**Product**
A corded robotic pool cleaner for private pools. It cleans floor, walls and waterline by itself, and comes with a wheeled caddy that carries robot, power supply and cable.

**Who needs it and why**
Pool owners who now brush and vacuum by hand. One adult must be able to fetch, empty and store it.

**Cleaning**
- Pools up to 12 × 6 m and 5 m deep, with the supply 3 m back from the middle of a long side
- Travel at least 0.2 m/s, and steer itself over the whole pool
- Filter at least 15 m³ of water an hour
- Hold back particles of 100 microns and up
- Carry 1 kg of wet debris, emptied by hand without tools

**Size and mass**
- Robot: at most 520 × 450 × 330 mm and 8.5 kg dry
- Stored set: at most 750 deep, 550 wide and 1,200 mm high, loose cable aside; at most 14 kg without the floating cable

**Loads**
- 200 N upward on the robot's handle (lifted full of water)
- 80 N rearward on the caddy's handle
- 25 N on an open access cover
- 20 N of stowed cable

**Power and environment**
- 230 V mains; 28 V DC and 120 W to the robot. IEC 60364-7-702 allows at most 30 V DC in the water
- Supply protected to IP54
- Chlorinated or salt water up to 30 °C; stored outdoors in the sun

**Volume**
20,000 a year.

**Our shop and suppliers**
We assemble and test in house. Regular suppliers cover plastics, rubber, foam, sheet metal, castings, machined parts, textiles, motors, cable and electronics.

# The design

**What the water and the user do to it**

At 5 m the pressure is about 0.05 MPa. In the pool the robot must weigh little, or it cannot climb; on land it is lifted full of water, at 200 N. I aim for about 0.4 kg of weight under water, so 4 N has to be held on a wall. The caddy's worst case is the 80 N pull at the top of its handle.

**Holding a wall with one jet**

The pump's outflow does two jobs: it leaves upward through a grille, and its reaction presses the robot down. I expect 14.6 m³/h, or 4.1 l/s. Through the 50 × 42 mm outlet that is 1.9 m/s and a thrust of about 8 N at best. Against 4 N of weight the tracks need a friction coefficient of at least 0.5. Soft TPU tracks with lugs give a longer grip than four wheels, and carry drive to both ends.

For steering I weigh a second drive motor against turning the jet. Another gearmotor adds 0.5 kg; a 56 g servo can swing a slotted sleeve that sends the jet left or right instead. Either needs one more shaft seal. The servo wins, because weight is what the wall punishes. A side jet through 44 × 30 mm gives up to 12 N, 78 mm behind the middle of the tracks, so about 1 Nm. With the downward jet off, the tracks scrub with roughly 0.6 Nm (4 N × 0.21 m × a friction of 0.7). That margin is thin, and the 12 N also push sideways, 205 mm above the floor, against 2.8 N of grip (4 N × 0.7): the robot slides as it turns, and may lift a track.

**One gearmotor for tracks and brushes**

The motor gives 1.2 Nm at 130 rpm. Its 14-tooth pinion drives 56 teeth inside the right large wheel: 32.5 rpm on a 66 mm pitch radius is 0.22 m/s. The wheel gets 4.8 Nm before losses, or 73 N at the tracks, far above the 4 N of weight; the rest is for brushes and friction.

The right track turns the front roller, whose tube takes the drive across to the left track. A 17-tooth gear in the same ring turns the rear brush at 107 rpm, so its tips move at 0.5 m/s, over twice the ground speed.

The pinion's teeth see 86 N at rated torque, about 20 MPa in acetal. The board's current limit stops the motor at about 3 Nm, where that is near 50 MPa. Wheels run on water-lubricated acetal bushes. The tracks are moulded 11 mm short and stretched on, which saves a tensioner but leaves no adjustment.

**Basket in front, motors behind**

Stacking the 202 mm basket on the 103 mm motor casing would make 305 mm before floor clearance, lid and duct, and break the 330 mm limit. Side by side, the robot is 288 mm high to its handle. Water enters a slot in the belly, rises through a chimney with a soft non-return flap, passes the mesh, and reaches the pump behind.

A basket that lifts out at the top beats a bag under the belly, because nobody has to turn a wet robot over. The four panels have about 0.07 m² of open 70 micron mesh, so water passes at only 0.06 m/s. A coarse inner basket catches leaves first.

**Keeping 5 m of water out**

Both motors, the servo and the boards share one sealed casing. At 5 m its cover carries about 1 kN (21,000 mm² × 0.05 MPa), so two posts prop it from inside. A ring squeezed under the cover's face would make the screws hold it shut and the plate stay flat between them. I stretch the O-ring round a lip and squeeze it sideways, by a fifth of its 4 mm cord. Three lip seals serve the drive, pump and servo shafts. The pump motor sits in a pocket that pool water washes from outside.

**A caddy that tips with one hand**

With the robot's middle 340 mm ahead of the wheels, its 75 N takes 25 N at the handle to tip (75 × 340 / 1,025). Even if caddy, supply and cable lay as far ahead, it would take under 50 N. The robot stands on its side frames, with the tracks hanging free. Supply behind the column and cable coil in front keep the set narrow.

The upright is split into tower, column, neck and loop; in one piece it would need a mould and a carton about a metre long. The column is an open channel. The 80 N pull bends it to about 15 MPa where it leaves the tower (54 Nm over 3,700 mm³). Open channels twist easily, so column and neck have crossed ribs.

**Processes at 20,000 a year**

This volume pays for injection moulds, and lets one piece carry bosses, hooks and ducts. Walls are mostly 2 to 3 mm with 0.6 to 1 degree of draft; slides form the side openings. Outer covers are ASA for the sun, the chassis ABS, and the side frames, tower, column and neck glass-filled polypropylene. Gears and bushes are acetal, most soft parts TPE.

Brush tubes and basket posts have one section throughout, so they are sawn from extrusions. The outlet gasket is cut from foam sheet. Caddy axle, servo pin and ballast are 316 stainless bar; the ballast's 0.57 kg lies low in the chassis, with a foam float under the deck, so that the robot stays upright in the water.

**Bought parts and cable**

Motors, servo, seals, supply, socket, swivel and mesh are bought. The pump motor takes 70 W and the drive 24 W; with the electronics that is 3.5 A at 28 V. The far corner of the pool needs 3 + 8.5 + 5 = 16.5 m of cable, so I fit 18 m of floating cable with a swivel. A split clip in the top cover takes its pull, not the plug. Inside, every lead's plug is of a different series, so none fits the wrong socket.

**Assembly and service**

The motor unit is built and leak-tested alone, then lowered into the chassis on three screws. Rollers, side frames, wheels and tracks follow, then the shell on four screws, the basket, and the lid. The lid hooks onto its pegs half open. The side panels must come off to reach the tracks, and their square snap hooks are awkward to release; the shell comes off to reach the motor unit.

**Too little flow and lift for the waterline**

The model that follows still has the slower pump motor with its low throttle, the small float, the tracks with too little grip and the 304 steel. All four hold up its release; the screws also carry the lifted robot.

**Check against the brief**

- Reach: met, 18 m against 16.5 m.
- Depth of 5 m: to be tested under pressure.
- Walls, waterline and steering: to be tested, and by calculation the waterline is missed. Grip is the main weak spot, most of all where the robot leaves the water and loses buoyancy. A turn also takes away the jet that holds the robot on a wall, so it has to turn on the floor. How far it slides there must be worked out before release; if it loses its course, it needs opposed side jets or the second drive motor. Even with a faster pump's 9 N and a friction of 0.7, only 2.3 N is left beyond the weight: 0.23 of the robot's 7.1 litres, or about 15 mm of its length, may leave the water, and the front brush touches the wall 42 mm back. Those 42 mm would take 6.4 N, more than the whole grip of 6.3 N, so the float must grow, which costs grip in a turn, and the tracks must also grip better than 0.7; how much of each is still to be worked out.
- Speed: met, 0.22 m/s at rated motor speed.
- Flow: missed on the estimate, 14.6 against 15 m³/h, give or take 10 %; a tank test decides. The pump motor must run 6 % faster, for about 15.5 m³/h at 83 W (70 × 1.06³); if the tank still shows too little, the intake's chimney must widen, which costs some room for debris but no thrust.
- Particles: to be tested. The 70 micron mesh is fine enough, but its panels have 0.3 mm of play in their grooves and seal only because the flow presses them outward; the basket door's joint is unproven too.
- Debris: 1 kg, emptied without tools; to be tested with wet leaves.
- Robot size: met, 455 × 406 × 292 mm over the brushes.
- Robot mass: 7.5 kg estimated, to be weighed.
- Stored set: met, about 660 deep, 450 wide over the wheels and 1,042 mm high; the slack cable between supply and coil hangs out about 110 mm further on one side. The mass is 12.6 kg estimated, to be weighed.
- Handle, 200 N: to be tested, above all the shell's deck under its feet. It sits behind the robot's middle to leave the lid free, so the rear shell screws take 180 N each and the robot hangs nose down.
- Caddy handle, 80 N: column and neck hold by calculation, at 15 and 9 MPa (24 Nm over 2,800 mm³ in the neck) against some 40 MPa when hot from the sun; the lower column screw takes about 0.7 kN (54 Nm over 75 mm), and its hold in the tower is still to be worked out; the loop, an open channel of plain polypropylene that the pull twists, is to be tested. I expect the fork's joint to sag about 2 mm under the robot, and the upright to twist about 3 degrees at 10 Nm; both are to be tested.
- Open lid, 25 N: to be tested; by calculation the hinge pegs see about 18 MPa.
- Stowed cable, 20 N: met, at worst about 70 N on each hanger screw (20 N × 158 / 22 / 2), where polypropylene holds roughly 1 kN.
- Power: met, 98 W running, at 28 V, or about 104 W with the loss in 1.5 mm² cores. IEC 60364-7-702's 30 V is kept if the supply runs at most 7 % high, which its order must state. The faster pump's 111 W doesn't fit yet: from 115 W (4.1 A × 28 V) the board throttles the pump, and 18 m of such cable loses 7 W (4.1² × 0.42 Ω). The throttle must move nearer to the supply's 120 W, and the cores, not sized yet, must be at least that thick. The supply is bought to IP54.
- Water at 30 °C: the pump motor's can should stay below about 70 °C, or 77 °C at 83 W, to be measured.
- Salt, chlorine and sun: to be tested. The screws, their nuts and washers, the caddy's axle clips, the basket's pins and its springs are 304 stainless, which salt water may pit. They must be 316, which costs a little more.

design.py (build123d, millimetres) builds the pieces and their assembly, and ends with product, the parts list, where each made piece names the folder of its shop programs. Its other words: bodies: what moves as one, the first standing still; joins: how the copies of a body hold; joints: a tree, each at 0 in the pose drawn; after: joints that move first; holds_by: the pair that keeps a setting, or hand, or load; loose: taken away before the rest moves; stops: copies that meet at the end of a range; couples: gears, screws, belts and cables; followers: pushed along until they touch; cables: drawn only; order: each copy with the way it comes from, and how far; show: about six seconds of the product at work; comes_out: pulls right out; in_place: wound, tied or threaded where it sits; limbs: a latch, tab or flap that bends as part of its piece; carries: the load of its use; yearly: how many are made in a year; spec: the ratings, loads, sizes and flows of such a product; turn: leaves its place by turning; drives: what moves each axis; tools: tool points with their payload. Part 1 of 4:

FILE: design.py
"""Tracked robotic pool cleaner with jet steering, on its caddy."""

import math
from functools import cache

from build123d import *


# x runs across and y to the rear, from the axis of the large wheels. The robot's heights count from the underside of its tracks.
SEAT = 100  # height of the tracks on the caddy
WALL, HEAVY, THIN = 2.5, 3, 2  # covers, loaded mouldings, small mouldings
DRAFT, FINE = 1, 0.6  # degrees: walls, and ribs and bores
BLEND, HEAVY_BLEND, RIB_BLEND, TIGHT_BLEND = 1.3, 1.5, 0.8, 0.6  # radii of inside corners: half the wall, and less at ribs, in thin walls and where room is short
SHUT_OFF = 3.5  # degrees that an edge leans where the mould's halves shut on each other
GATE_FLAT = 0.5  # depth of the flat that sinks a gate's vestige in a rim that fits
GAP, PLAY, TIGHT = 0.4, 0.3, 0.06  # seams, wet plain bearings, press fits
SIDES = (1, -1)
FAR = 600  # length of trimming cuts

# Thread-forming screws: (diameter, length, pilot, clearance hole, boss)
BIG, MID, SMALL = (4.8, 16, 3.8, 5.3, 10), (3.9, 13, 3.1, 4.3, 8), (2.9, 9.5, 2.3, 3.2, 6)

# Tracks and wheels
WHEELBASE = 339
LARGE_R, SMALL_R = 66, 33  # pitch radii
LARGE_TEETH, SMALL_TEETH, TRACK_TEETH = 40, 20, 96
BELT_IN, BELT_OUT, TOOTH_H, LUG_H = 1.5, 2, 3.5, 3
TOOTH_ROOT, TOOTH_TIP, LUG_ROOT, LUG_TIP = 5.8, 4, 7, 3
TRACK_X, TRACK_W, TOOTH_W = 185, 34, 27
TRACK_SHORT = 1.75  # the tracks are moulded, and drawn, this far inside their fitted line: 11 mm short, so that they are stretched on with about 45 N and then have the wheels' pitch
GUIDE_RIB = (4.4, 2.4, 3.2)  # root, tip and height of the rib that runs in a groove of each wheel
REAR_AXLE, FRONT_AXLE = (0, LARGE_R + BELT_OUT + LUG_H), (-WHEELBASE, SMALL_R + BELT_OUT + LUG_H)
RISE = math.atan2(LARGE_R - SMALL_R, WHEELBASE)  # of the line of centres
CENTRES = math.hypot(WHEELBASE, LARGE_R - SMALL_R)
TRACK_PITCH = (2 * WHEELBASE + LARGE_R * (math.pi + 2 * RISE) + SMALL_R * (math.pi - 2 * RISE)) / TRACK_TEETH
PANEL_X, PANEL_INSET, PANEL_CROWN, PANEL_BORDER = 199.6, 3.75, 3.6, 9
PANEL_HOOKS, HOOK_SPAN, HOOK_W, BARB = (85, 265), (36, 20), 10, 0.7  # from the large wheel

# Brushes
BRUSH_CORE, BLADES, BLADE_ROOT, BLADE_TIP, TAB_TURN = 46, 12, 2, 1, 45
FRONT_BRUSH, REAR_BRUSH = (84, 314), (92, 300)  # diameter and length; the blades reach 4 and 2.6 past the tracks, and fold over on floor and wall
SLITS, SLIT_W, SLIT_DEPTH, TABS = 12, 1.2, 10, 12
TUBE_AF, TUBE_L = 38, 296

# Gears, module 2
MODULE, BACKLASH, GEAR_W = 2, 0.35, 8
RING_TEETH, PINION_TEETH, BRUSH_TEETH, DIVERTER_TEETH, SERVO_TEETH = 56, 14, 17, 40, 28
DRIVE_ANGLE, BRUSH_ANGLE = 155, -45  # where pinion and brush gear lie in the large wheel
DRIVE_AXLE, BRUSH_AXLE = [(REAR_AXLE[0] + r * math.cos(math.radians(a)), REAR_AXLE[1] + r * math.sin(math.radians(a)))
                          for r, a in ((MODULE * (RING_TEETH - PINION_TEETH) / 2, DRIVE_ANGLE), (MODULE * (RING_TEETH - BRUSH_TEETH) / 2, BRUSH_ANGLE))]

# Shell: rows of (z, half width, front, rear)
SHELL_ROWS = [(105, 167, -404, 48), (175, 154, -375, 36), (245, 136, -341, 18), (300, 118, -312, 0)]
SHELL_WAIST, SHELL_FULL = -150, (3.8, 4.5)  # y of the widest line; fullness of front and rear
RIM_AT, RIM_Z, RIM_SLOPE = -338, 247, -0.028  # the plane that lid and top cover lie on
SKIRT = [(-420, 188), (-105, 116), (-10, 138), (80, 142)]  # the shell's lower edge
BAY_HALF, BAY_FRONT, BAY_REAR = 110, -287, -147
PUMP_BAY_HALF, PUMP_BAY_REAR = 48, -46
TAB = [(0, 213, 150), (65.5, 225, 3), (66, 252, 0), (66, 320, 0)]  # half of the lid's tongue, from the front
TAB_REAR, TAB_FOOT, TAB_LEAN = -306, -357, 0.72
SHELL_POSTS = [(84, -306, 178), (117, -137, 135)]  # x, y, height of the joint
NOZZLE_FACE = [(-144, 226, 8), (-138, 189, 14), (-54, 173, 9), (-63, 226, 9)]
NOZZLE_RIM = 4
NOZZLE_SCREW, NOZZLE_LUG_X = (-122, 207), 124
LIGHT_Z, LIGHT_W, LIGHT_H, LIGHT_LEAN = 178, 44, 10, -0.21

# Lid and top cover: rows of (y, ridge height, ridge half width, half width and height of its foot, height at the edge)
HOOD_ROWS = [(-365, 271, 33, 56, 252, 249), (-300, 278, 37, 65, 257, 250), (-235, 281, 39, 74, 259, 248), (-170, 284, 42, 78, 258, 246), (-115, 284, 45, 80, 257, 245),
             (-65, 279, 45, 80, 256, 243), (-25, 259, 42, 80, 249, 242), (5, 247, 40, 80, 244, 241), (40, 243, 40, 80, 241, 240)]
HOOD_HALF, HOOD_INSET, SEAM_Y = 140, 1, -97
NOSE_AT, NOSE_Z, NOSE_SLOPE = -334, 253, 0.5
GRILLE = [(36, -328, 6), (32, -291, 6)]
BEZEL_W, BEZEL_H, GRILLE_H, GRILLE_CELL, WEB = 5.8, 5, 3, 13, 1.8
GRILLE_TAPER = 5  # degrees that the grille's webs narrow toward the jet
LID_ARC, LID_ARC_R = (0, -305), 62  # the line across the ridge, behind the grille
HINGE, HINGE_PIN, HINGE_FLATS, HINGE_KEY, HINGE_X, HINGE_W = (-335, 235), 6, 4.6, 55, 66.3, 3.6
LID_OPEN, STOP_X, STOP_Z, LID_RESTS = 100, 53, 242, (104, -119)
CATCH_X, CATCH_Y, CATCH_Z, CATCH_L, CATCH_T, CATCH_BARB, CATCH_RAMP = BAY_HALF - 1.5, -172, 239.05, 17, 2.5, 1, 55
SCOOP, SCOOP_Z = (30, SEAM_Y - 12), 271.5  # for the fingers that lift the lid
DUCT_SCREWS = [(63, -180), (60, -254)]
DUCT_Z, DUCT_STEP, DUCT_HALF = 238, 248, 44
JOINT_Y, JOINT_LEAN, GASKET, GASKET_T, GASKET_GAP = -143.5, 20, (60, 52), 3, 2  # the slanted joint that the lid's duct shuts on the pump's outlet
DIP_Z, DIP_FRONT, DIP_LEAN = 220.5, -162, 27  # behind the basket the duct's floor dips to the outlet's sill
FIN_L, FIN_H = 28, 14
COVER_SCREW, APRON, APRON_WALL, APRON_NOTCH = (85, -110), (98, -128), 106, [(52, -132), (34, -112)]
CABLE_AT, CABLE_D = (62, -38), 8.5
CABLE_WELL, CABLE_HOLE, CLIP_Z, CLIP_SCREW_R, CLIP_TURNS = 41, 28, 241.5, 17, (-30, 150)  # the hole passes the cable's plug

# Carrying handle: rows of (x, y, half depth, top)
HANDLE_ROWS = [(0, -2, 14, 288), (42, -7, 14, 288), (76, -20, 15, 286), (97, -33, 18, 277), (112, -42, 20, 260), (124, -46, 20, 234)]
HANDLE_OPENING = [(95, 225, 0), (85, 274, 16)]
HANDLE_SCREWS, HANDLE_PAD_Z, HANDLE_VENT = [(105, -47), (103, -29)], 234.8, (38, -6)

# Chassis
FLOOR_Z, GATE_Y, TUB = 12, -150, [(136, -326, 48), (136, 16, 30)]
FRONT_COVE = [(-420, 0), (-292, 0), (-294, 83, 44), (-420, 89)]
REAR_COVE = [(100, 0), (100, 96), (-20, 91, 50), (-22, 0)]
RIB_PITCH, RIB_W, RIB_H, RIB_FLARE, RIB_FOOT, RIB_END = 8.5, 1.8, 2.2, 7.5, 91, -112
INTAKE_Y, INTAKE_W, INTAKE_D, INTAKE_Z = -198, 150, 26, 30
FRAME_SCREWS, CORNER_SCREW = [(-262, 38), (-185, 30), (-185, 76), (-80, 45), (-32, 34)], (11, 106)  # the last two stand on either side of the stub axle
FRAME_JOINT, FRAME_X, FRAME_RIB, FRAME_INSET, LEDGE_X = 151, 162, 6, 3, 141
CASING_FEET = [(-116, -66), (76, -135), (-76, -135)]
DRAINS_Y, DRAIN_X, DRAIN_PITCH, DRAIN_SIZE = (-270, -52), 7, 22, (18, 20)
FLAP_PEG, FLAP_PEG_X, FLAP_PEG_OFF, FLAP_T = 4, (-66, -22, 22, 66), 19, 1.5
STRIPS_Y, STRIP_L, STRIP_T, STRIP_H, STRIP_PEG_X = (-226, -170), 200, 3, 6, (-90, -45, 0, 45, 90)
SPRING_AT, SPRING_D, SPRING_WIRE, GUIDE_TOP, GUIDE_Y = (86, -240), 14, 0.8, 58, 38
BALLAST_AT, BALLAST_Z, BALLAST, BALLAST_SCREW_X = (-18, -100), 24, (180, 40, 10), 55  # sinks the flooded robot with about 0.4 kg, and offsets the drive motor

# Caddy, heights from the floor
FORK_ROWS = [(0, 0, 0), (27, 1, 1.5), (47, 5, 3), (64, 13, 6), (75, 30, 12), (80, 46, 20)]  # z, how far front and sides draw in
FORK_TOE, FORK_HALF, FORK_REAR, FORK_NOTCH, FOOT_X = -350, 200, 21, -274, (70, 186)
FORK_ARCH = [(-312, -5), (-298, 38, 14), (40, 22), (40, -5)]
MIDDLE_ARCH, MIDDLE_HALF = [(-312, -5), (-297, 44, 14), (-262, 43), (-261, -5)], 62
TOE_LIP, TOE_RIB_H, TOE_RIBS = 10, FORK_ROWS[1][0], 7
RAIL, RAIL_TOP, RAIL_RAMP = (138, 180, -226, -84), SEAT - 1.5, 16
RIDGE, RIDGE_TOP = (143, 165, -221, -89), SEAT + BELT_OUT + LUG_H + FRAME_INSET  # the side frames stand on the ridges, and the tracks hang free
PRONG, PRONG_ROOT, PRONG_TIP, PRONG_SCREWS = (121, 171, 30, 77.3), 118, -45, [(146, -28), (146, 4)]
FORK_RIBS, CRADLE_T, CRADLE_H, SADDLES = (-250, -160, -66), 2.4, 44, (PRONG_SCREWS[0][1], FORK_REAR - 4)  # y of the cross ribs; thickness and depth of the ribs round each prong, and y of their saddles
LEAN, COLUMN_TOP, COLUMN_FOOT, COLUMN_Y, COLUMN_HALF, COLUMN_DEPTH = 0.13, 720, 252, -17, 32, 50
COLUMN_SCREWS, COLUMN_BOLT = (280, 335), (20, 691)
COLUMN_BAYS, NECK_BAYS = [(345, 405, 45), (405, 465, 45), (465, 525, 45), (525, 585, 45), (585, 638, 14)], [(643, 680, 42), (702, 756, 42), (756, 810, 40)]  # from, to and depth of each cross of ribs
TOWER = [(173, 26, 10), (173, 200, 300), (155, 318, 62), (60, 356, 200)]
TOWER_RECESS = [(136, 110, 20), (129, 306, 44), (40, 334, 100)]
TOWER_PROUD, TOWER_CREASE, TOWER_BACK = 22, 44, [(86, 380), (122, 295, 200), (176, 190, 200), (216, 95, 40), (198, 32), (198, 10)]
CADDY_AXLE, AXLE_D = (184, 95), 12
TYRE_X, TYRE_W, HUB_D, SPOKES, SPOKE_ANGLE, CAP_D, CAP_BEAD = 183, 42, 142, 5, 82, 48, 0.5
NECK_ROWS = [(750, -21), (785, -24), (820, -20), (845, -14), (872, -6)]  # z, y of the front
NECK_SHOULDER, NECK_SEAM = 817, 12  # under the loop handle; the step in its sides, from the rear
SPIGOT_FOOT, NECK_SCREWS = 640, [(14, 830), (14, 860)]
LOOP = [(0, 814, 400), (168, 836, 48), (185, 912, 200), (164, 1028, 42), (0, 1042, 900)]
LOOP_OPENING = [(0, 898, 400), (147, 890, 30), (138, 1006, 24), (0, 1016, 800)]
LOOP_AT, LOOP_Y, LOOP_LEAN, LOOP_DEPTH, LOOP_SEAM, LOOP_DRAIN = 840, 12, 0.16, 30, 20, (55, 838)
HANGER = [(124, 9, 2), (128, -150, 20), (92, -190, 25)]
HANGER_Z, HANGER_DECK, HANGER_LIP, HANGER_LIP_Y, HANGER_SCREW, HANGER_RIBS = 862, 890, 917, -140, (95, 879), (-54, -18, 18, 54)
SUPPLY, SUPPLY_Z, SUPPLY_Y, MAINS_AT = (206, 88, 100), 636, 56, (-62, 85, 560)
BAND, BAND_AT = (50, 42), (-191, -42, 772)
COIL_AT, COIL_TURNS, SWIVEL_AT, SWIVEL_WAY = (0, -40), 12, (149, -68, 532), (0.24, 0, 1)
HOLDER_Y, HOLDER_SCREWS = 16, (598, 616)

# Axles
JOURNAL, BUSH_D, BUSH_L, BUSH_FLANGE, HEX_AF = 20, 25, 12, 1.5, 11
WHEEL_X, WHEEL_W, HEX_END, WEB_X, STUB_END = 169, 28, 177, 179, 193.5
HUB_X, HUB_END, HUB_PLAY, HUB_RIBS = FRAME_X + HEAVY + PLAY + BUSH_FLANGE, STUB_END - PLAY, 0.24, 8  # the large wheels' bearing reaches past the middle of the track
GEAR_X = WEB_X - GEAR_W - 1
FRONT_TURN = -90 + 14 * 360 / SMALL_TEETH - math.degrees(-WHEELBASE % TRACK_PITCH / SMALL_R)  # the small wheels' grooves take the tracks' teeth
PINION_TURN, BRUSH_TURN = DRIVE_ANGLE * (1 - RING_TEETH / PINION_TEETH), BRUSH_ANGLE * (1 - RING_TEETH / BRUSH_TEETH)

# Sealed motor unit
CASING_Y, CASING_STRAIGHT, SEAL_R = -66, 60, 65  # the lip that the 164 x 4 O-ring is stretched round, by 2.5 %
CASING_FLOOR, COVER_Z, LIP_T, SKIRT_H, CASING_SCREW_R = 40, 140, 1.6, 9, 76
SQUEEZED_4, GLAND_4, SQUEEZED_3, GLAND_3 = 3.2, 5.4, 2.3, 4.6  # depth and width of the room for an O-ring of that cord
CASING_SLOPE = [(-42, 36), (30, 138)]  # clears the rear brush
CASING_SCREWS = [(22, CASING_Y - CASING_SCREW_R), *((CASING_STRAIGHT / 2 + CASING_SCREW_R * math.cos(math.radians(a)), CASING_Y + CASING_SCREW_R * math.sin(math.radians(a))) for a in (-20, 70))]
BAG, BAG_AT = (30, 45, 9), (-67, -72)  # desiccant, wedged in a pocket away from the motors
COVER_PROP = (36, -68)  # hollow posts, which prop the cover against 5 m of water
JACKET_HALF, JACKET_REAR, POCKET_GAP, POCKET_WALL, LEAD_WAY = 44, -55, 0.4, 2.2, (66, 8)  # the step in the floor, under which the water washes the pump motor's pocket
DRIVE_TUBE, DRIVE_MOUTH, DRIVE_RING, DRIVE_MOTOR, DRIVE_PCD = 54, 150, 47, (38, 98), 31
EAR_R, EAR_H, DOWEL, SCREW_RING = 39, 12, (3, 4), (3, 1)
SHAFT_D, SHAFT_FLAT, DRIVE_FLATS, SEAL_D, SEAL_H, NOSE_D = 8, 7, 6, 18, 5, 23
PUMP_MOTOR, PUMP_PCD, HOLDER_RING, HOLDER_EAR = (52, 85), 43, 25, 33
PUMP_FACE = COVER_Z - GLAND_3 - HEAVY
BOARD, BOARD_AT, BOARD_Z, BOARD_T, BOARD_HOLES = (88, 48), (0, -35), 120, 1.6, (79, 39)
LED_BOARD, LED_AT, LED_Z, LED_HOLES = (32, 18), (0, -20), 133, 24
GUIDE_D, GUIDE_Z, GUIDE_FLANGE_Z, GUIDE_CORD, GUIDE_GLAND = 6, COVER_Z + 1, COVER_Z + 14, 1.5, (1.2, 2.2)
PLUGS = {"supply": (-37, 4, 90, 3), "drive": (-37, -8, 90, 2.5), "pump": (-20, -17, 0, 3.96), "servo": (38.5, 2, 90, 2.5), "lamp": (38.5, -9, 90, 2)}  # on the main board: x, y, turn, pitch
LED_PADS = (-5, -5.5, 0, 3.6)
SOCKET_D, SOCKET_RING = 20, 32

# Pump and steering
PUMP, PORT_Z, NOZZLE_PORT, SIDE_PORT, MAIN_PORT = (0, -92), 205, (46, 30), (44, 30), (50, 42)
NOZZLE_TAIL, NOZZLE_THROAT, NOZZLE_CELL = 120, 135, 14
THROAT_D, THROAT_Z, IMPELLER_Z, IMPELLER_H, IMPELLER_BLADES, BLADE_SWEEP = 68, (156, 175), 158, 17, 3, 70
BLADE_RISE, BLADE_CAMBER, BLADE_T, BLADE_EDGE = 9, 0.5, (2.8, 1.6), 0.5  # the camber is the share by which the pitch grows from a blade's middle to its trailing edge; thickness at hub and tip, and its share at the edges
LEGS = [(41, -126), (-41, -126), (0, -40)]
DIVERTER_Z, DISTRIBUTOR_Z, ROOF_Z, SPIGOT_END = THROAT_Z[1] + PLAY, THROAT_Z[1] + GEAR_W + 2 * PLAY, 266, 52
SERVO_ANGLE, SERVO, SERVO_HOLES, SERVO_TOP, SERVO_EAR = 165, (20, 40, 38), (10, 48), 126, 118
SERVO_AT = tuple(c + MODULE * (DIVERTER_TEETH + SERVO_TEETH) / 2 * f(math.radians(SERVO_ANGLE)) for c, f in zip(PUMP, (math.cos, math.sin)))
SERVO_TURN = SERVO_ANGLE * (1 + DIVERTER_TEETH / SERVO_TEETH) + 180 + 180 / SERVO_TEETH
PIN_D, PIN_FLAT, PIN_Z, PIN_L, PIN_FLATS, PIN_SEAL = 6, 5, 133, 50, (6, 8), 16
FLOAT, FLOAT_PEG = (86, -43, 6, 192), (36, -14)

# Filter basket
BASKET_Y, BASKET, BASKET_Z, BASKET_TOP, UPSTAND, UPSTAND_Z = -217, (212, 132), 33, 214, (176, 100), 235
POST_LEG, POST_GROOVE, POST_HOLE, PANEL_T, PANEL_GRIP, MESH_T = 18, 5, 5.8, 4, 6.5, 0.3
POST_AT = (BASKET[0] / 2 - THIN - 0.2, BASKET[1] / 2 - THIN - 0.2)
PANEL_H = BASKET_TOP - BASKET_Z - WALL - 0.4
LONG_PANEL, SHORT_PANEL = [(2 * (at - POST_LEG + POST_GROOVE) - 0.4, windows) for at, windows in zip(POST_AT, (4, 3))]
BAIL_Z, BAIL_R, BAIL_H, BAIL_PIN = 226, 103, 10, (4, 10)
DOOR_HINGE, DOOR_LUG_X, DOOR_PIN, DOOR_OPEN, DOOR_HEEL = (-157, 29), 78, (3, 8), 110, 6.4
LATCH_W, KEEPER_Z, LATCH_BARB = 22, 55, 1.7
DOOR_SEAT, SEAT_H, SEAT_TAPER = (180, 100, 8), 5.5, 10  # the opening that the door plugs
CHIMNEY, CHIMNEY_Z, INNER_FOOT = (140, 22), 96, INTAKE_Z + WALL + 0.1
VALVE_T, VALVE_HINGE, VALVE_OPEN = 2.5, 1, 75
ADAPTER, ADAPTER_H, ADAPTER_SCREW_X = (128, 20), 38, 71


# Sketches and drafted features. An outline is a list of corners (u, v) or (u, v, radius), seen along an axis.

def tan(degrees):
    return math.tan(math.radians(degrees))


def polar(r, degrees, at=(0, 0)):
    return at[0] + r * math.cos(math.radians(degrees)), at[1] + r * math.sin(math.radians(degrees))


def spot(axis, u, v, level):
    return Vector(*{"z": (u, v, level), "x": (level, u, v), "y": (u, level, v)}[axis])


def both(half):
    """A symmetric outline from its right half."""
    return [*half, *((-p[0], *p[1:]) for p in reversed(half) if p[0])]


def pairs(*points):
    return [(side * p[0], *p[1:]) for p in points for side in SIDES]


def span(u0, u1, v0, v1, r=0):
    return [(u0, v0, r), (u1, v0, r), (u1, v1, r), (u0, v1, r)]


def oblong(w, h, r=0, at=(0, 0)):
    return span(at[0] - w / 2, at[0] + w / 2, at[1] - h / 2, at[1] + h / 2, r)


def regular(sides, flats, at=(0, 0), turn=0, r=0):
    return [(*polar(flats / 2 / math.cos(math.pi / sides), turn + (k + 0.5) * 360 / sides, at), r) for k in range(sides)]


def outline(points, level=0, axis="z", inset=0, lean=0):
    """The face inside an outline, drawn in by inset; its level rises by lean for each mm of v."""
    flat = [Vector(p[0], p[1]) for p in points]
    hand = math.copysign(1, sum(a.cross(b).Z for a, b in zip(flat, flat[1:] + flat[:1])))
    place = lambda p: spot(axis, p.X, p.Y, level + lean * p.Y)
    corners = []
    for k, p in enumerate(flat):
        come, go = (p - flat[k - 1]).normalized(), (flat[(k + 1) % len(flat)] - p).normalized()
        bend = math.atan2(come.cross(go).Z, come.dot(go))
        left = Vector(-come.Y - go.Y, come.X + go.X).normalized()
        p = p + left * (hand * inset / math.cos(bend / 2))
        r = max(points[k][2] - inset * hand * math.copysign(1, bend), 0.4) if len(points[k]) > 2 and points[k][2] else 0
        reach = r * math.tan(abs(bend) / 2)
        corners.append((p - come * reach, p + left * math.copysign(r / math.cos(bend / 2) - r, bend), p + go * reach))
    edges = []
    for (start, middle, end), after in zip(corners, corners[1:] + corners[:1]):
        if (end - start).length > 1e-6:
            edges.append(Edge.make_three_point_arc(place(start), place(middle), place(end)))
        if (after[0] - end).length > 1e-6:
            edges.append(Edge.make_line(place(end), place(after[0])))
    return Face(Wire(edges))


def profile(points):
    """A half section (r, z) to revolve about z."""
    return outline(points, 0, "y")


def through(faces, ruled=True):
    """A loft through outlines with like corners; a ruled one keeps flat sides flat."""
    if not ruled:
        return Solid.make_loft([face.outer_wire() for face in faces])
    sides = []
    for one, other in zip(faces, faces[1:]):
        for a, b in zip(one.edges(), other.edges()):
            corners = [a @ 0, a @ 1, b @ 1, b @ 0]
            flat = a.geom_type == GeomType.LINE and abs((a % 0).cross((corners[3] - corners[0]).normalized()).dot(b % 0)) < 1e-9
            sides.append(Face(Wire.make_polygon(corners)) if flat else Face.make_surface_from_curves(a, b))
    return Solid(Shell([faces[0], *sides, faces[-1]]))


def doubled(rows):
    """A table of sections with a further one between each two, on the curve through their neighbours."""
    ends = [[2 * a - b for a, b in zip(*rows[:2])], *rows, [2 * b - a for a, b in zip(*rows[-2:])]]
    between = [[(9 * (b + c) - a - d) / 16 for a, b, c, d in zip(*ends[k:k + 4])] for k in range(len(rows) - 1)]
    return [*(row for pair in zip(rows, between) for row in pair), rows[-1]]


def pad(points, a, b, axis="z", draft=FINE, inset=0, lean=0):
    """A prism from level a to b that narrows toward b by its draft."""
    start = outline(points, a, axis, inset, lean)
    if not draft:
        return Solid.extrude(start, spot(axis, 0, 0, b - a))
    end = outline(points, b, axis, inset + abs(b - a) * tan(draft), lean)
    rounded = all(len(p) > 2 and p[2] for p in points)
    return Solid.make_loft([start.outer_wire(), end.outer_wire()], True) if rounded else through([start, end])


def boss(at, d, a, b, axis="z", draft=FINE):
    """A round boss or core pin of diameter d at level a that narrows toward b."""
    foot = Plane(spot(axis, at[0], at[1], a), z_dir=spot(axis, 0, 0, b - a))
    return Solid.make_cone(d / 2, d / 2 - abs(b - a) * tan(draft), abs(b - a), foot) if draft else Solid.make_cylinder(d / 2, abs(b - a), foot)


def rod(at, d, a, b, axis="z"):
    return boss(at, d, a, b, axis, 0)


def slab(x0, x1, y0, y1, z0, z1):
    return pad(span(x0, x1, y0, y1), z0, z1, draft=0)


def across(points, half=FAR):
    """A side view (y, z) carried through the whole width."""
    return pad(points, -half, half, "x", 0)


def below(line, lift=0):
    """All under a line of the side view."""
    return across([(line[0][0], -FAR), (line[-1][0], -FAR), *((p[0], p[1] + lift, *p[2:]) for p in reversed(line))])


def cut(*tools):
    add(list(tools), mode=Mode.SUBTRACT)


def keep(tool):
    add(tool, mode=Mode.INTERSECT)


def grow(*features):
    add(list(features))


def corners(part, way, where):
    """The sharp inside (way -1) or outside (way 1) edges of a part whose middles pass a test."""
    sides = {}
    for face in part.faces():
        for edge in face.edges():
            sides.setdefault(edge, []).append(face)
    normals = {edge: [face.normal_at(edge @ 0.5) for face in faces] for edge, faces in sides.items() if len(faces) == 2 and where(edge @ 0.5)}
    return [edge for edge, (a, b) in normals.items() if a.get_angle(b) > 30 and way * a.cross(b).dot(edge % 0.5) > 0]


def blend(piece, radius, where=lambda at: True):
    """Rounds a piece's inside corners."""
    fillet(corners(piece.part, -1, where), radius)


def blend_room(room, radius, where=lambda at: True):
    """Rounds the edges of a room, which are the inside corners of the piece that it is cut from."""
    fillet(corners(room.part, 1, where), radius)


def rooted(radius, plate, *features):
    """Ribs and bosses on a plate, with their roots rounded."""
    with BuildPart() as p:
        grow(plate, *features)
        blend(p, radius, plate.is_inside)
    return p.part


def at_height(z):
    return lambda at: abs(at.Z - z) < 0.01


def honeycomb(cell, us, vs, at=(0, 0)):
    """Hexagons of a grille with their flats along u: us columns and vs rows to each side of the middle one."""
    return [regular(6, cell - WEB, (at[0] + i * cell * math.sqrt(3) / 2, at[1] + (j + i % 2 / 2) * cell), 30)
            for i in range(-us, us + 1) for j in range(-vs - i % 2, vs + 1)]


# Shell, lid and top cover

def rim(y):
    return RIM_Z + RIM_SLOPE * (y - RIM_AT)


def under_rim(lift=0):
    return below([(y, rim(y)) for y in (-FAR, FAR)], lift)


def under_nose(lift=0):
    return below([(y, NOSE_Z + NOSE_SLOPE * (y - NOSE_AT)) for y in (-FAR, FAR)], lift)


def along(line, u):
    """The height of a line of points at u."""
    (u0, v0), (u1, v1) = next(pair for pair in zip(line, line[1:]) if u <= pair[1][0])
    return v0 + (v1 - v0) * (u - u0) / (u1 - u0)


def shell_plan(z, half, front, rear, inset):
    points = []
    for k in range(40):
        turn = math.pi * (k / 20 + 0.5)
        ahead = math.sin(turn) < 0
        depth, full = (SHELL_WAIST - front - 1.1 * inset, SHELL_FULL[0]) if ahead else (rear - SHELL_WAIST - inset, SHELL_FULL[1])
        r = (abs(math.cos(turn)) ** full + abs(math.sin(turn)) ** full) ** (-1 / full)
        points.append((r * math.cos(turn) * (half - inset), SHELL_WAIST + r * math.sin(turn) * depth, z))
    return Wire([Edge.make_spline(points, periodic=True, parameters=list(range(41)))])


@cache
def shell_body(inset=0):
    """The flowing side of shell and lid."""
    past = inset / 2
    rows = [(SHELL_ROWS[0][0] - past, *SHELL_ROWS[0][1:]), *SHELL_ROWS[1:-1], (SHELL_ROWS[-1][0] + past, *SHELL_ROWS[-1][1:])]
    return Solid.make_loft([shell_plan(*row, inset) for row in rows])


def hood_section(top, ridge, foot, foot_z, edge):
    return both([(HOOD_HALF + 40, 190), (HOOD_HALF + 40, edge - 40 * (foot_z - edge) / (HOOD_HALF - foot)), (foot, foot_z, 28), (ridge, top - 2, 14), (0, top, 300)])


@cache
def hood(inset=0):
    """The crown of lid and top cover, with the ridge over the jet duct."""
    return through([outline(hood_section(*row), y, "y", inset) for y, *row in doubled(HOOD_ROWS)], ruled=False)


@cache
def crown(inset=0):
    with BuildPart() as p:
        add(hood(inset))
        keep(shell_body(HOOD_INSET + inset))
        keep(under_nose(-1.1 * inset))
    return p.part


def on_nose(plan, low, high, draft, inset=0):
    """A pad between two heights over the lid's sloping nose."""
    level = NOSE_Z - NOSE_SLOPE * NOSE_AT
    return pad(plan, level + low, level + high, draft=draft, inset=inset, lean=NOSE_SLOPE)


def tongue(inset=0):
    return pad(both(TAB), -FAR, TAB_REAR - inset, "y", 0, inset)


def bay():
    return both([(BAY_HALF, BAY_FRONT, 14), (BAY_HALF, BAY_REAR, 14), (PUMP_BAY_HALF, BAY_REAR, 4), (PUMP_BAY_HALF, PUMP_BAY_REAR, 30)])


def nozzle_window(side, inset=0):
    return pad(NOZZLE_FACE, side * 131, side * 180, "x", 0, NOZZLE_RIM + inset)


def light_slot(inset=0):
    return pad(oblong(LIGHT_W, LIGHT_H, 3, (0, LIGHT_Z)), 20, 60, "y", 0, inset)


def well(x, y, z, inset=0):
    """The cup that carries a shell screw down to its post."""
    return boss((x, y), 16 - 2 * inset, z + 1.5 * inset, rim(y) + inset + 5, draft=-FINE)


def hinge_cheek(side):
    """A wall beside the lid's tongue. Its peg has two flats, which pass the slot in the lid's eye when the lid is half open"""
    y, z = HINGE
    wall = pad([(y - 20, z - 6), (y + 6, z - 6), (TAB_REAR + 6, STOP_Z), (TAB_REAR + 6, 260), (y - 20, 260)], side * HINGE_X, side * (HINGE_X + HINGE_W), "x", 0)
    flats = slab(-FAR, FAR, -HINGE_FLATS / 2, HINGE_FLATS / 2, -9, 9).moved(Location((0, y, z), (HINGE_KEY, 0, 0)))
    land = pad(span(y - 6, y + 6, z, 260), side * (HINGE_X - 1), side * (HINGE_X + 1), "x", 0).cut(tongue())  # over the peg the wall is flush with the deck's edge
    return ((wall + land) & shell_body(1) & under_rim(-1)) + (rod(HINGE, HINGE_PIN, side * (HINGE_X + 1), side * (HINGE_X - 4.6), "x") & flats)


def lid_stop(side):
    """A gusset whose heel meets the underside of the deck when the lid is open"""
    shut = lambda y, z: polar(math.dist((y, z), HINGE), math.degrees(math.atan2(z - HINGE[1], y - HINGE[0])) - LID_OPEN, HINGE)
    heel = [shut(TAB_REAR - 1, STOP_Z), shut(TAB_REAR + 5, STOP_Z), shut(TAB_REAR + 5, STOP_Z - 5)]
    gusset = across([*heel, (HINGE[0] - 12.4, 224.5), (HINGE[0] - 12.4, 275), (TAB_REAR - 4, 275), (TAB_REAR - 4, 250)])
    return gusset & pad(span(side * STOP_X, side * (STOP_X + 3.7), -FAR, 0), 270, 195) & crown(1)


def nozzle_lug(side):
    """Hangs from the deck behind a nozzle, for its screw"""
    (y, z), x = NOZZLE_SCREW, NOZZLE_LUG_X
    return pad([(y - 7, 243), (y - 4, z - 5, 3), (y + 4, z - 5, 3), (y + 5, 243)], side * x, side * (x + WALL), "x", 0) & under_rim(-1)


def clip_screws():
    return [polar(CLIP_SCREW_R, turn, CABLE_AT) for turn in CLIP_TURNS]


@cache
def make_shell():
    with BuildPart() as room:
        add(shell_body(WALL))
        keep(under_rim(-WALL))
        cut(*(well(*post) for post in pairs(*SHELL_POSTS)))
        blend_room(room, BLEND, lambda at: at.Z > rim(at.Y) - 2 * WALL)
        cut(*(boss(at, MID[4] + 0.5, rim(at[1]), rim(at[1]) - 12) for at in pairs(COVER_SCREW)), *(boss(at, SMALL[4] + 0.4, rim(at[1]), rim(at[1]) - 9) for at in clip_screws()))
        cut(*(boss(at, 8.5, 241, FLOAT[3] + 18) for at in pairs(FLOAT_PEG)))
        for side in SIDES:  # thick deck under the handle's feet and over the lid's stops
            cut(pad(span(side * 92, side * 124, -58, -20, 4), 245, HANDLE_PAD_Z, draft=0), pad(span(side * (STOP_X - 6), side * (HINGE_X + HINGE_W), TAB_REAR - 2, BAY_FRONT - 3), 250, STOP_Z, draft=0))
    with BuildPart() as p:
        add(shell_body())
        keep(under_rim())
        cut(room.part)
        cut(Solid.extrude(outline(both(TAB), TAB_FOOT - TAB_LEAN * TAB[0][1], "y", -0.25, TAB_LEAN).moved(Pos(0, -3, 4.8)), (0, 10, -16)))  # bevel that the tongue swings past
        cut(below(SKIRT), tongue(), pad(bay(), 225, 260, draft=0), *(nozzle_window(side) for side in SIDES), light_slot())
        cut(*(well(*post, THIN) for post in pairs(*SHELL_POSTS)))
        grow(*(feature(side) for feature in (hinge_cheek, nozzle_lug) for side in SIDES))
        cut(*(rod(post, BIG[3], post[2] - 1, post[2] + 5) for post in pairs(*SHELL_POSTS)))
        cut(*(rod(at, MID[2], 220, 260) for at in pairs(COVER_SCREW)), *(rod(at, SMALL[2], 220, 260) for at in clip_screws()), *(boss(at, 4.6, FLOAT[3], 235.5) for at in pairs(FLOAT_PEG)))
        cut(*(rod(at, BIG[3], 230, 260) for at in pairs(*HANDLE_SCREWS)), rod(CABLE_AT, CABLE_HOLE, 225, 260), rod(NOZZLE_SCREW, SMALL[3], -NOZZLE_THROAT, NOZZLE_THROAT, "x"))
    return p.part


@cache
def make_lid():
    (y, z), eye = HINGE, HINGE_X - 4.8
    with BuildPart() as room:
        add(crown(WALL))
        cut(*(boss(at, MID[4] - 1, DUCT_Z + THIN, 290, draft=-FINE).cut(boss(at, MID[2] + 0.2, DUCT_Z, 291)) for at in pairs(*DUCT_SCREWS)))
        cut(*(pad([(y - 14, z - 6), (y + 9, z - 6, 4), (y + 10, 275), (y - 14, 275)], side * eye, side * (eye + 3.7), "x", 0) for side in SIDES))
    with BuildPart() as waste:
        add(under_rim(GAP))
        cut(tongue(GAP), slab(-80, 80, -275, SEAM_Y - 20, 200, 300))
    with BuildPart() as p:
        add(crown())
        grow(on_nose(both(GRILLE), -4.5, BEZEL_H, 4, -BEZEL_W - 0.7))
        cut(room.part)
        cut(waste.part, slab(-FAR, FAR, SEAM_Y - GAP, FAR, 0, FAR))
        cut((ring(2 * LID_ARC_R, 2 * LID_ARC_R + 3, 40).moved(Pos(*LID_ARC, 250)) & slab(-FAR, FAR, LID_ARC[1] + 22, 0, 0, FAR)).cut(hood().moved(Pos(0, 0, -0.6))))
        cut(on_nose(both(GRILLE), 0, 12, -2), on_nose(both(GRILLE), 1, -8, 0, 1.5))
        cut(on_nose(both(GRILLE), -6, BEZEL_H - THIN, 2, -BEZEL_W + 1.4).cut(on_nose(both(GRILLE), -7, BEZEL_H, -2, -1.6)))
        cut(rod(HINGE, HINGE_PIN + PLAY, -FAR, FAR, "x"), pad(oblong(HINGE_FLATS + PLAY, 8, 0, (y, z - 4)), -HINGE_X, HINGE_X, "x", 0))
        grow(*(pad(oblong(8, 1.6, 0, at), rim(at[1]), 260, draft=-FINE) & hood(1) for at in pairs(LID_RESTS)), *(lid_stop(side) for side in SIDES))
    return p.part


@cache
def make_grille():
    with BuildPart() as cells:
        grow(*(on_nose(cell, GRILLE_H + 1.5, -1, -GRILLE_TAPER) for cell in honeycomb(GRILLE_CELL, 3, 2, (0, (GRILLE[0][1] + GRILLE[1][1]) / 2))))
        keep(on_nose(both(GRILLE), GRILLE_H + 2, -2, -GRILLE_TAPER, THIN + 0.2))
    with BuildPart() as p:
        add(on_nose(both(GRILLE), 0, GRILLE_H, 2, 0.15))
        reach = p.part.bounding_box().max.X - GATE_FLAT
        keep(slab(-reach, reach, -FAR, FAR, 0, FAR))
        cut(*(cell for cell in cells.part.solids() if cell.volume > 60))
    return p.part


def handle_foot(side):
    return [(side * x, y, r) for x, y, r in ((88, -50, 4), (112, -67, 4), (150, -73, 4), (150, -21, 4), (116, -18, 4), (88, -5, 4))]


def cover_wells(wall=0):
    """The finger scoop, the cable's well and the notches for the handle's feet, each grown by a wall."""
    return [pad(span(-SCOOP[0], SCOOP[0], SCOOP[1], 0, 6), SCOOP_Z - wall, 290, draft=-3, inset=-wall), boss(CABLE_AT, CABLE_WELL + 2 * wall, CLIP_Z - 4 * wall, 290, draft=-DRAFT),
            *(pad(handle_foot(side), 230, 290, draft=-FINE, inset=-wall) for side in SIDES)]


def apron(inset=0):
    """The top cover's front, which steps down under the lid, with a well for each screw."""
    (half, front), rear = APRON, SEAM_Y + THIN + inset
    with BuildPart() as p:
        add(pad(hood_section(*HOOD_ROWS[4][1:]), front - 1, rear, "y", 0, WALL + 1.4 + inset))
        keep(pad(span(-half, half, front, 0, 6), rim(0), 290, draft=3, inset=inset))
        cut(*(boss(at, 11 + 1.6 * inset, rim(at[1]) + WALL - 2 * inset, 290, draft=-DRAFT) for at in pairs(COVER_SCREW)))
    return p.part


def apron_notch():
    return pad(both(APRON_NOTCH), 230, 290, draft=-DRAFT)


@cache
def make_top_cover():
    step = lambda y: [(y - 14 * tan(DRAFT), rim(y) - 3), (y, rim(y) + 11), (y, 290)]  # the wall between crown and apron leans forward at its foot
    with BuildPart() as room:
        add(apron(THIN))
        blend_room(room, THIN / 2, lambda at: at.Z > rim(0) + 1 and at.Y < SEAM_Y)
    with BuildPart() as front:
        add(apron())
        grow(hood(1) & across([*step(SEAM_Y), *reversed(step(SEAM_Y + THIN))], APRON_WALL))
        cut(room.part, apron_notch())
    with BuildPart() as p:
        add(crown())
        cut(crown(WALL).cut(*cover_wells(1.6)))
        cut(slab(-FAR, FAR, -FAR, SEAM_Y, 0, FAR))
        grow(cover_wells(1.6)[0] & hood(WALL + GAP), front.part)  # the scoop reaches under the lid
        cut(under_rim(), *cover_wells())
        cut(*(rod(at, MID[3], 230, 248) for at in pairs(COVER_SCREW)), *(rod(at, SMALL[3], 230, 248) for at in clip_screws()), rod(CABLE_AT, CABLE_HOLE, 230, 248))
    return p.part


@cache
def handle_body(inset=0):
    rows = [*((-x, *rest) for x, *rest in reversed(HANDLE_ROWS[1:])), *HANDLE_ROWS]
    section = lambda y, half, top: [(y - half - (top - 215) * tan(3), 215 - 2 * inset), (y + half + (top - 215) * tan(3), 215 - 2 * inset), (y + half, top - 2, 10), (y - half, top, 10)]
    return through([outline(section(y, half, top), x * (1 - inset / HANDLE_ROWS[-1][0]), "x", inset) for x, y, half, top in rows], ruled=False)


def handle_opening():
    return pad(both(HANDLE_OPENING), -100, 50, "y", 0)


@cache
def make_handle():
    with BuildPart() as room:
        add(handle_body(HEAVY))
        cut(*(boss(at, BIG[4] - 1, 230, 300, draft=-FINE).cut(boss(at, BIG[2] + 0.3, 229, 300)) for at in pairs(*HANDLE_SCREWS)))
    with BuildPart() as p:
        add(handle_body())
        cut(room.part)
        cut(under_rim(), handle_opening(), *(rod(at, 4, 280, 300) for at in pairs(HANDLE_VENT)))  # the holes let the air out as it sinks
    return p.part


def nozzle_cup(inset=0, radius=0):
    """The tail, the step and the mouth; a radius rounds the corner between step and mouth."""
    throat, step = oblong(*NOZZLE_PORT, 5, (PUMP[1], PORT_Z)), NOZZLE_THROAT + 2.5 + inset
    face = lambda x, off: outline([NOZZLE_FACE[k] for k in (1, 2, 3, 0)], x, "x", NOZZLE_RIM + inset + off)
    tail = [outline(throat, NOZZLE_TAIL - inset, "x", 0.8 * inset + 0.1), outline(throat, NOZZLE_THROAT + inset, "x", 1.1 * inset - 0.06)]
    mouth = [face(step, 0.4), face(170 + inset, 0)]
    if not radius:
        return through(tail + mouth)
    with BuildPart() as p:
        add(through(mouth))
        blend_room(p, radius, lambda at: at.X < step + 1)
        grow(through([*tail, face(step, radius + 0.6)]))
    return p.part


@cache
def make_nozzle_right():
    with BuildPart() as rim_plate:
        add(pad(NOZZLE_FACE, 120, 180, "x", 0))
        cut(shell_body(-0.1))
    with BuildPart() as p:
        add(nozzle_cup())
        grow(rim_plate.part)
        keep(shell_body(-1.6))
        blend(p, 0.5, lambda at: at.X > NOZZLE_THROAT + 4)  # behind the rim; no larger, so that it clears the edge of the shell's window
        cut(nozzle_cup(1.6, RIB_BLEND))
        grid = pad(oblong(*NOZZLE_PORT, 5, (PUMP[1], PORT_Z)), NOZZLE_THROAT - 1.6, NOZZLE_THROAT + 1.4, "x", 0, 1)
        grow(grid.cut(*(pad(cell, 100, 140, "x", 0) for cell in honeycomb(NOZZLE_CELL, 1, 1, (PUMP[1], PORT_Z)))))
        blend(p, TIGHT_BLEND, lambda at: abs(at.X - NOZZLE_THROAT + 1.6) < 0.01)
        grow(boss(NOZZLE_SCREW, SMALL[4], NOZZLE_THROAT + 1.7, NOZZLE_LUG_X + WALL, "x").cut(rod(NOZZLE_SCREW, SMALL[2], NOZZLE_TAIL, NOZZLE_THROAT, "x")))
    return p.part


@cache
def make_nozzle_left():
    with BuildPart() as p:
        add(mirror(make_nozzle_right(), Plane.YZ, mode=Mode.PRIVATE))
    return p.part


# Chassis

@cache
def tub(inset=0):
    with BuildPart() as p:
        add(pad(both(TUB), FLOOR_Z + inset, 200 + inset, draft=-DRAFT, inset=inset))
        cut(*(pad(cove, -FAR, FAR, "x", 0, -inset) for cove in (FRONT_COVE, REAR_COVE)))
    return p.part


def rib_places():
    """Foot (x, y) and outward angle of each rib, evenly spaced round the front of the tub."""
    half, front, r = TUB[0]
    flat, arc = half - r, r * math.pi / 2
    for k in range(int((flat + arc + RIB_END - front - r) / RIB_PITCH)):
        s = (k + 0.5) * RIB_PITCH
        angle = -90 + 90 * min(max((s - flat) / arc, 0), 1)
        x, y = polar(r, angle, (min(s, flat), front + r + max(s - flat - arc, 0)))
        yield from ((x, y, angle), (-x, y, 180 - angle))


def rib(x, y, angle):
    """A rib up the wall that flares out under the shell."""
    top = along(SKIRT, y) + 2
    flare = RIB_FLARE * min((top - RIB_FOOT) / 50, 1)
    rows = [(RIB_FOOT, 0.6), (RIB_FOOT + 4, RIB_H), (top - 1.9 * flare, RIB_H), (top - 1.1 * flare, RIB_H + 0.15 * flare), (top - 0.5 * flare, RIB_H + 0.45 * flare), (top + 3, RIB_H + flare)]
    sections = [outline(oblong(out + 1, RIB_W + 2 * tan(FINE) * (z - 150), 0, ((z - FLOOR_Z) * tan(DRAFT) + (out - 1) / 2, 0)), z) for z, out in rows]
    return through(sections).moved(Location((x, y, 0), angle))


def post(x, y, z, inset=0):
    """A hollow post, cored from the belly."""
    return boss((x, y), 18 - 2 * inset, z - inset, FLOOR_Z + (-1 if inset else 1), draft=-FINE)


def post_core(x, y, z):
    """The hollow of a post, round its screw boss."""
    with BuildPart() as room:
        add(post(x, y, z, WALL))
        cut(boss((x, y), BIG[4] - 1.4, z, z - 17))
        blend_room(room, RIB_BLEND, at_height(z - WALL))
    return room.part


def chassis_posts():
    return [*pairs(*SHELL_POSTS), *((x, y, DRIVE_AXLE[1]) for x, y in CASING_FEET)]


def frame_screws():
    return [*FRAME_SCREWS, CORNER_SCREW]


def corner_boss(side):
    """Reaches from the tub's rear corner to a side frame, with a web up to the rim and one forward to the wall"""
    (y, z), root = CORNER_SCREW, TUB[0][0] - 20
    with BuildPart() as p:
        add(boss(CORNER_SCREW, BIG[4] - 0.4, side * FRAME_JOINT, side * root, "x", -FINE))
        grow(pad(span(y - 0.8, y + 0.8, z, 150), side * FRAME_JOINT, side * root, "x", -FINE) & pad([(side * x, level) for x, level in ((root, z), (FRAME_JOINT - 1, z), (TUB[0][0] - 2, 142), (root, 142))], -FAR, FAR, "y", 0),
             pad(span(y - 16, y, z - 0.8, z + 0.8), side * FRAME_JOINT, side * root, "x", -FINE) & pad([(side * x, at) for x, at in ((root, y), (FRAME_JOINT - 2, y), (TUB[0][0] - 1, y - 14), (root, y - 14))], 0, FAR, draft=0))
        cut(tub(1))
        keep(below(SKIRT, 2))
    return p.part


def drive_notch():
    y, z = DRIVE_AXLE
    r = DRIVE_TUBE / 2 + 4
    mouth = r + (170 - z + 7) * tan(SHUT_OFF)
    return [(y - r, z - 7), (y + r, z - 7), (y + mouth, 170), (y - mouth, 170)]


def flange_notch():
    """Lets the drive's flange and clips down past the chassis' rim."""
    return slab(TUB[0][0] + 3.5, FAR, DRIVE_AXLE[0] - EAR_R - 4, DRIVE_AXLE[0] + EAR_R + 4, 110, 170)


def drains():
    return [oblong(*DRAIN_SIZE, 2, ((k - (DRAIN_X - 1) / 2) * DRAIN_PITCH, y)) for y in DRAINS_Y for k in range(DRAIN_X)]


def ballast_screws():
    return [(BALLAST_AT[0] + side * BALLAST_SCREW_X, BALLAST_AT[1]) for side in SIDES]


def flap_pegs():
    return [(x, y + way * FLAP_PEG_OFF) for y, way in zip(DRAINS_Y, SIDES) for x in FLAP_PEG_X]


def basket_guides():
    """Ribs with a lead-in on all four sides of the basket, and with a ledge on its left and right"""
    def guide(edge, back, at, turn):
        plan = lambda z, start: outline(span(start, back, at - 1.1, at + 1.1), z, inset=(z - FLOOR_Z) * tan(FINE))
        upright = through([plan(z, edge + off) for z, off in ((FLOOR_Z + 1, 0), (GUIDE_TOP - 10, 0), (GUIDE_TOP, 3))])
        ledge = [through([plan(z, edge - 9) for z in (FLOOR_Z + 1, INTAKE_Z)])] if turn in (0, 180) else []
        return [solid.moved(Location((0, BASKET_Y, 0), turn)) for solid in (upright, *ledge)]
    (half, depth), wall = (size / 2 + 0.1 for size in BASKET), TUB[0][0] - 1
    places = [(half, wall, GUIDE_Y, 0), (half, wall, GUIDE_Y, 180), (depth, depth + 10, 40, 90), (depth, depth + 9.5, 60, 270)]
    return [solid for edge, back, at, turn in places for side in SIDES for solid in guide(edge, back, side * at, turn)]

@cache
def make_chassis():
    top = FLOOR_Z + WALL
    with BuildPart() as flange:
        add(shell_body(WALL + PLAY))
        cut(below([*SKIRT[:2], (*SKIRT[2], 20), SKIRT[3]], 1))
    with BuildPart() as room:
        add(tub(WALL))
        blend_room(room, BLEND, lambda at: at.Z < SKIRT[1][1])
        cut(*(post(*at).cut(boss(at, BIG[2] + 0.1, at[2] + 1, at[2] - 15)) for at in chassis_posts()))
        blend_room(room, BLEND, lambda at: any(9 < math.dist((at.X, at.Y), place[:2]) < 11 for place in chassis_posts()))
    with BuildPart() as skin:
        add(tub())
        grow(flange.part)
        blend(skin, BLEND, lambda at: abs(at.Z - along(SKIRT, at.Y)) < WALL)
        grow(*(boss(at, BIG[4], side * (TUB[0][0] - 0.5), side * FRAME_JOINT, "x") for at in FRAME_SCREWS for side in SIDES))
        blend(skin, BLEND, lambda at: at.Z < RIB_FOOT)
        grow(*(rib(*place) for place in rib_places()))
        keep(below(SKIRT, 1 + WALL))
        grow(*(boss(at, 18, at[2], 110, draft=-FINE) for at in pairs(*SHELL_POSTS)))
    with BuildPart() as p:
        add(skin.part)
        cut(room.part, *(post_core(*at) for at in chassis_posts()))
        intake = oblong(INTAKE_W, INTAKE_D, 4, (0, INTAKE_Y))
        grow(pad(intake, top - 1, INTAKE_Z, inset=-WALL), *(boss(at, MID[4], top - 1, BALLAST_Z) for at in ballast_screws()))
        blend(p, BLEND, at_height(top))
        grow(*(boss(at, SPRING_D - 2 * SPRING_WIRE + 0.4, top - 1, top + 6) for at in pairs(SPRING_AT)),
             boss((0, GATE_Y), 12, FLOOR_Z + 1, FLOOR_Z - 3, draft=20),
             *(pad(oblong(STRIP_L, STRIP_T, 0, (0, y)), FLOOR_Z + 1, FLOOR_Z - 3, inset=-1.7, draft=0) for y in STRIPS_Y))
        grow(*basket_guides())
        blend(p, RIB_BLEND, lambda at: at.Z < GUIDE_TOP - 1 and BASKET[0] / 2 + 1 < abs(at.X) < TUB[0][0] and abs(abs(at.Y - BASKET_Y) - GUIDE_Y) < 1.3)
        grow(*(corner_boss(side) for side in SIDES))
        cut(boss((0, GATE_Y), 8, top + 0.1, FLOOR_Z, draft=20), pad(intake, FLOOR_Z - 1, INTAKE_Z + 1), *(pad(drain, FLOOR_Z - 1, top + 1, draft=0) for drain in drains()),
            *(boss(at, SPRING_D - 5.5, FLOOR_Z - 1, top + 4) for at in pairs(SPRING_AT)),
            *(rod(at, MID[2], FLOOR_Z + 1.4, BALLAST_Z + 1) for at in ballast_screws()), *(rod(at, FLAP_PEG, FLOOR_Z - 1, top + 1) for at in flap_pegs()),
            *(rod((x, y), STRIP_T - 0.2, FLOOR_Z - 1, top + 1) for x in STRIP_PEG_X for y in STRIPS_Y),
            *(pad(oblong(STRIP_L, STRIP_T, 0, (0, y)), FLOOR_Z, FLOOR_Z - 4, draft=0) for y in STRIPS_Y),
            *(rod(at, BIG[2], side * (TUB[0][0] - 4), side * FRAME_X, "x") for at in FRAME_SCREWS for side in SIDES),
            *(boss(CORNER_SCREW, BIG[2] + 0.2, side * FRAME_JOINT, side * (TUB[0][0] - 24), "x") for side in SIDES),
            pad(drive_notch(), 125, 180, "x", 0), rod(DRIVE_AXLE, DRIVE_TUBE + 0.6, 125, 180, "x"), flange_notch())
    return p.part


# Tracks, side panels and brushes

def teardrop(inset):
    """The tracks' pitch line drawn in by inset, about the large wheel's axis, with the small wheel toward -x."""
    large, small, turn = LARGE_R - inset, SMALL_R - inset, 90 + math.degrees(RISE)
    a, b, c, d = polar(large, -turn), polar(large, turn), polar(small, turn, (-CENTRES, 0)), polar(small, -turn, (-CENTRES, 0))
    return Face(Wire([Edge.make_three_point_arc(a, (large, 0), b), Edge.make_line(b, c), Edge.make_three_point_arc(c, (-CENTRES - small, 0), d), Edge.make_line(d, a)]))


def track_place(k):
    """The place k teeth on from the bottom of the large wheel, with its y axis outward. The teeth are evenly spaced round the loop as it is moulded."""
    turn, large_r, small_r = 90 + math.degrees(RISE), LARGE_R - TRACK_SHORT, SMALL_R - TRACK_SHORT
    large, small = 2 * math.radians(turn) * large_r, 2 * math.radians(180 - turn) * small_r
    loop = large + small + 2 * WHEELBASE
    s = (large / 2 + (k - math.radians(turn) * LARGE_R / TRACK_PITCH) * loop / TRACK_TEETH) % loop
    angle = -turn + math.degrees(min(s, large) / large_r + min(max(s - large - WHEELBASE, 0), small) / small_r)
    if s < large + WHEELBASE:
        at = polar(max(s - large, 0), angle + 90, polar(large_r, angle))
    else:
        at = polar(max(s - large - WHEELBASE - small, 0), angle + 90, polar(small_r, angle, (-CENTRES, 0)))
    return Location((*at, 0), angle - 90)


@cache
def make_track():
    inside, (root, tip, height) = TRACK_SHORT + BELT_IN, GUIDE_RIB
    with BuildPart() as p:
        with BuildSketch():
            add(teardrop(TRACK_SHORT - BELT_OUT))
            with Locations(*(track_place(k + 0.5) for k in range(0, TRACK_TEETH, 2))):
                Polygon(*both([(LUG_ROOT / 2 + 0.5, BELT_OUT - 0.6), (LUG_TIP / 2, BELT_OUT + LUG_H)]), align=None)
        extrude(amount=TRACK_W / 2, both=True)
        rows = [(TRACK_W / 2, inside), (root / 2, inside), (tip / 2, inside + height)]
        cut(through([teardrop(inset).moved(Pos(0, 0, way * z)) for way, half in ((1, rows), (-1, reversed(rows))) for z, inset in half]))
        with BuildSketch():
            with Locations(*(track_place(k) for k in range(TRACK_TEETH))):
                Polygon(*both([(TOOTH_TIP / 2, -BELT_IN - TOOTH_H), (TOOTH_ROOT / 2, -BELT_IN + 0.3)]), align=None)
        extrude(amount=TOOTH_W / 2, both=True)
    return p.part


def hook_places():
    return [(-along, side * off, side) for along, off in zip(PANEL_HOOKS, HOOK_SPAN) for side in SIDES]


@cache
def make_side_panel():
    """Its inner face lies on z = 0; four hooks stand on the side frame and snap behind it."""
    shoulder = FRAME_X + HEAVY - PANEL_X
    catch = shoulder - HEAVY - 0.1
    with BuildPart() as p:
        loft([teardrop(PANEL_INSET + inset).moved(Pos(0, 0, z)) for z, inset in ((0, 0), (2, 0.2), (PANEL_CROWN, 4))], ruled=True)
        loft([teardrop(PANEL_INSET + inset).moved(Pos(0, 0, z)) for z, inset in ((0, 3), (PANEL_CROWN - WALL, 6))], mode=Mode.SUBTRACT)
        outer, inner = (through([teardrop(PANEL_INSET + PANEL_BORDER + way * half).moved(Pos(0, 0, z)) for z, half in ((PANEL_CROWN - 0.6, 0.6), (PANEL_CROWN + 0.2, 1.2))]) for way in (-1, 1))
        cut(outer.cut(inner))  # the groove that sets off the border
        for x, y, side in hook_places():
            grow(pad(oblong(HOOK_W + 6.8, 2.8, 0, (x, y + side * 0.15)), 1.5, shoulder))
            barb = [(y - side * 0.75, shoulder), (y + side * 0.75, shoulder), (y + side * 0.75, catch), (y + side * (0.75 + BARB), catch), (y + side * (0.75 + BARB), catch - 0.6), (y + side * 0.2, catch - 3), (y - side * 0.7, catch - 3)]
            grow(pad(barb, x - HOOK_W / 2, x + HOOK_W / 2, "x", 0))
    return p.part


def brush(d, length):
    """A soft sleeve along z with slit blades and a row of tabs; its bore is 2 % under the tube's size."""
    core = BRUSH_CORE / 2
    with BuildPart() as p:
        with BuildSketch():
            Circle(core)
            with Locations(*(Rot(0, 0, TAB_TURN + k * 360 / BLADES) for k in range(1, BLADES))):
                Polygon((core - 1, -BLADE_ROOT / 2), (d / 2, -BLADE_TIP / 2), (d / 2, BLADE_TIP / 2), (core - 1, BLADE_ROOT / 2), align=None)
        extrude(amount=length / 2, both=True)
        for z in ((k + 1) * length / (SLITS + 1) - length / 2 for k in range(SLITS)):
            revolve(profile(span(d / 2 - SLIT_DEPTH, d, z - SLIT_W / 2, z + SLIT_W / 2)), Axis.Z, mode=Mode.SUBTRACT)
        grow(*(pad(both([(6, z - 3), (2, z + 3)]), core - 1.5, core + 9, "x", 4).moved(Rot(0, 0, TAB_TURN)) for z in ((k + 0.5) * length / TABS - length / 2 for k in range(TABS))))
        extrude(outline(regular(8, 0.98 * TUBE_AF)), amount=length, both=True, mode=Mode.SUBTRACT)
    return p.part


@cache
def make_front_brush():
    return brush(*FRONT_BRUSH)


@cache
def make_rear_brush():
    return brush(*REAR_BRUSH)


# Wheels, gears and side frames. Round pieces lie along their own z axis.

def gear(teeth, tip=MODULE, root=1.25 * MODULE, thin=BACKLASH / 2):
    """Involute teeth at 20 degrees, the first on the x axis."""
    r, pressure = MODULE * teeth / 2, math.radians(20)
    base = r * math.cos(pressure)
    involute = lambda a: math.tan(a) - a
    half = lambda q: math.degrees((math.pi * MODULE / 2 - thin) / (2 * r) + involute(pressure) - involute(math.acos(min(base / q, 1))))
    low = max(base, r - root)
    flank = [(q, half(q)) for q in (low, (low + r + tip) / 2, r + tip)]
    edges = []
    for k in range(teeth):
        at = lambda q, a: polar(q, k * 360 / teeth + a)
        foot = flank[0][1]
        edges += [Edge.make_three_point_arc(*(at(q, -a) for q, a in flank)),
                  Edge.make_three_point_arc(*(at(r + tip, a * flank[2][1]) for a in (-1, 0, 1))),
                  Edge.make_three_point_arc(*(at(q, a) for q, a in reversed(flank))),
                  Edge.make_three_point_arc(*(at(r - root, a) for a in (foot, 180 / teeth, 360 / teeth - foot)))]
        if low > r - root:
            edges += [Edge.make_line(at(low, a), at(r - root, a)) for a in (-foot, foot)]
    return Face(Wire(edges))


def flatted(d, flat, a, b, draft=0):
    """A shaft's seat, with a flat toward +x."""
    return boss((0, 0), d, a, b, draft=draft) & pad(span(-d, flat - d / 2, -d, d), a, b, draft=draft)


def groove_floor(r):
    return r - BELT_IN - TOOTH_H - 0.2


def guide_groove(r, reach=1):
    """The room for a track's rib, with 0.3 of play to each side, from its floor to reach beyond the rim."""
    (root, tip, height), floor, middle = GUIDE_RIB, groove_floor(r) - 0.3, TRACK_X - WHEEL_X
    flank = [(q, root / 2 + PLAY + (q - r + BELT_IN) * (root - tip) / 2 / height) for q in (floor, r - BELT_IN + 1)]
    flank += [(r + reach, flank[-1][1])]
    return Solid.revolve(profile([*((q, middle - half) for q, half in flank), *((q, middle + half) for q, half in reversed(flank))]), 360, Axis.Z)
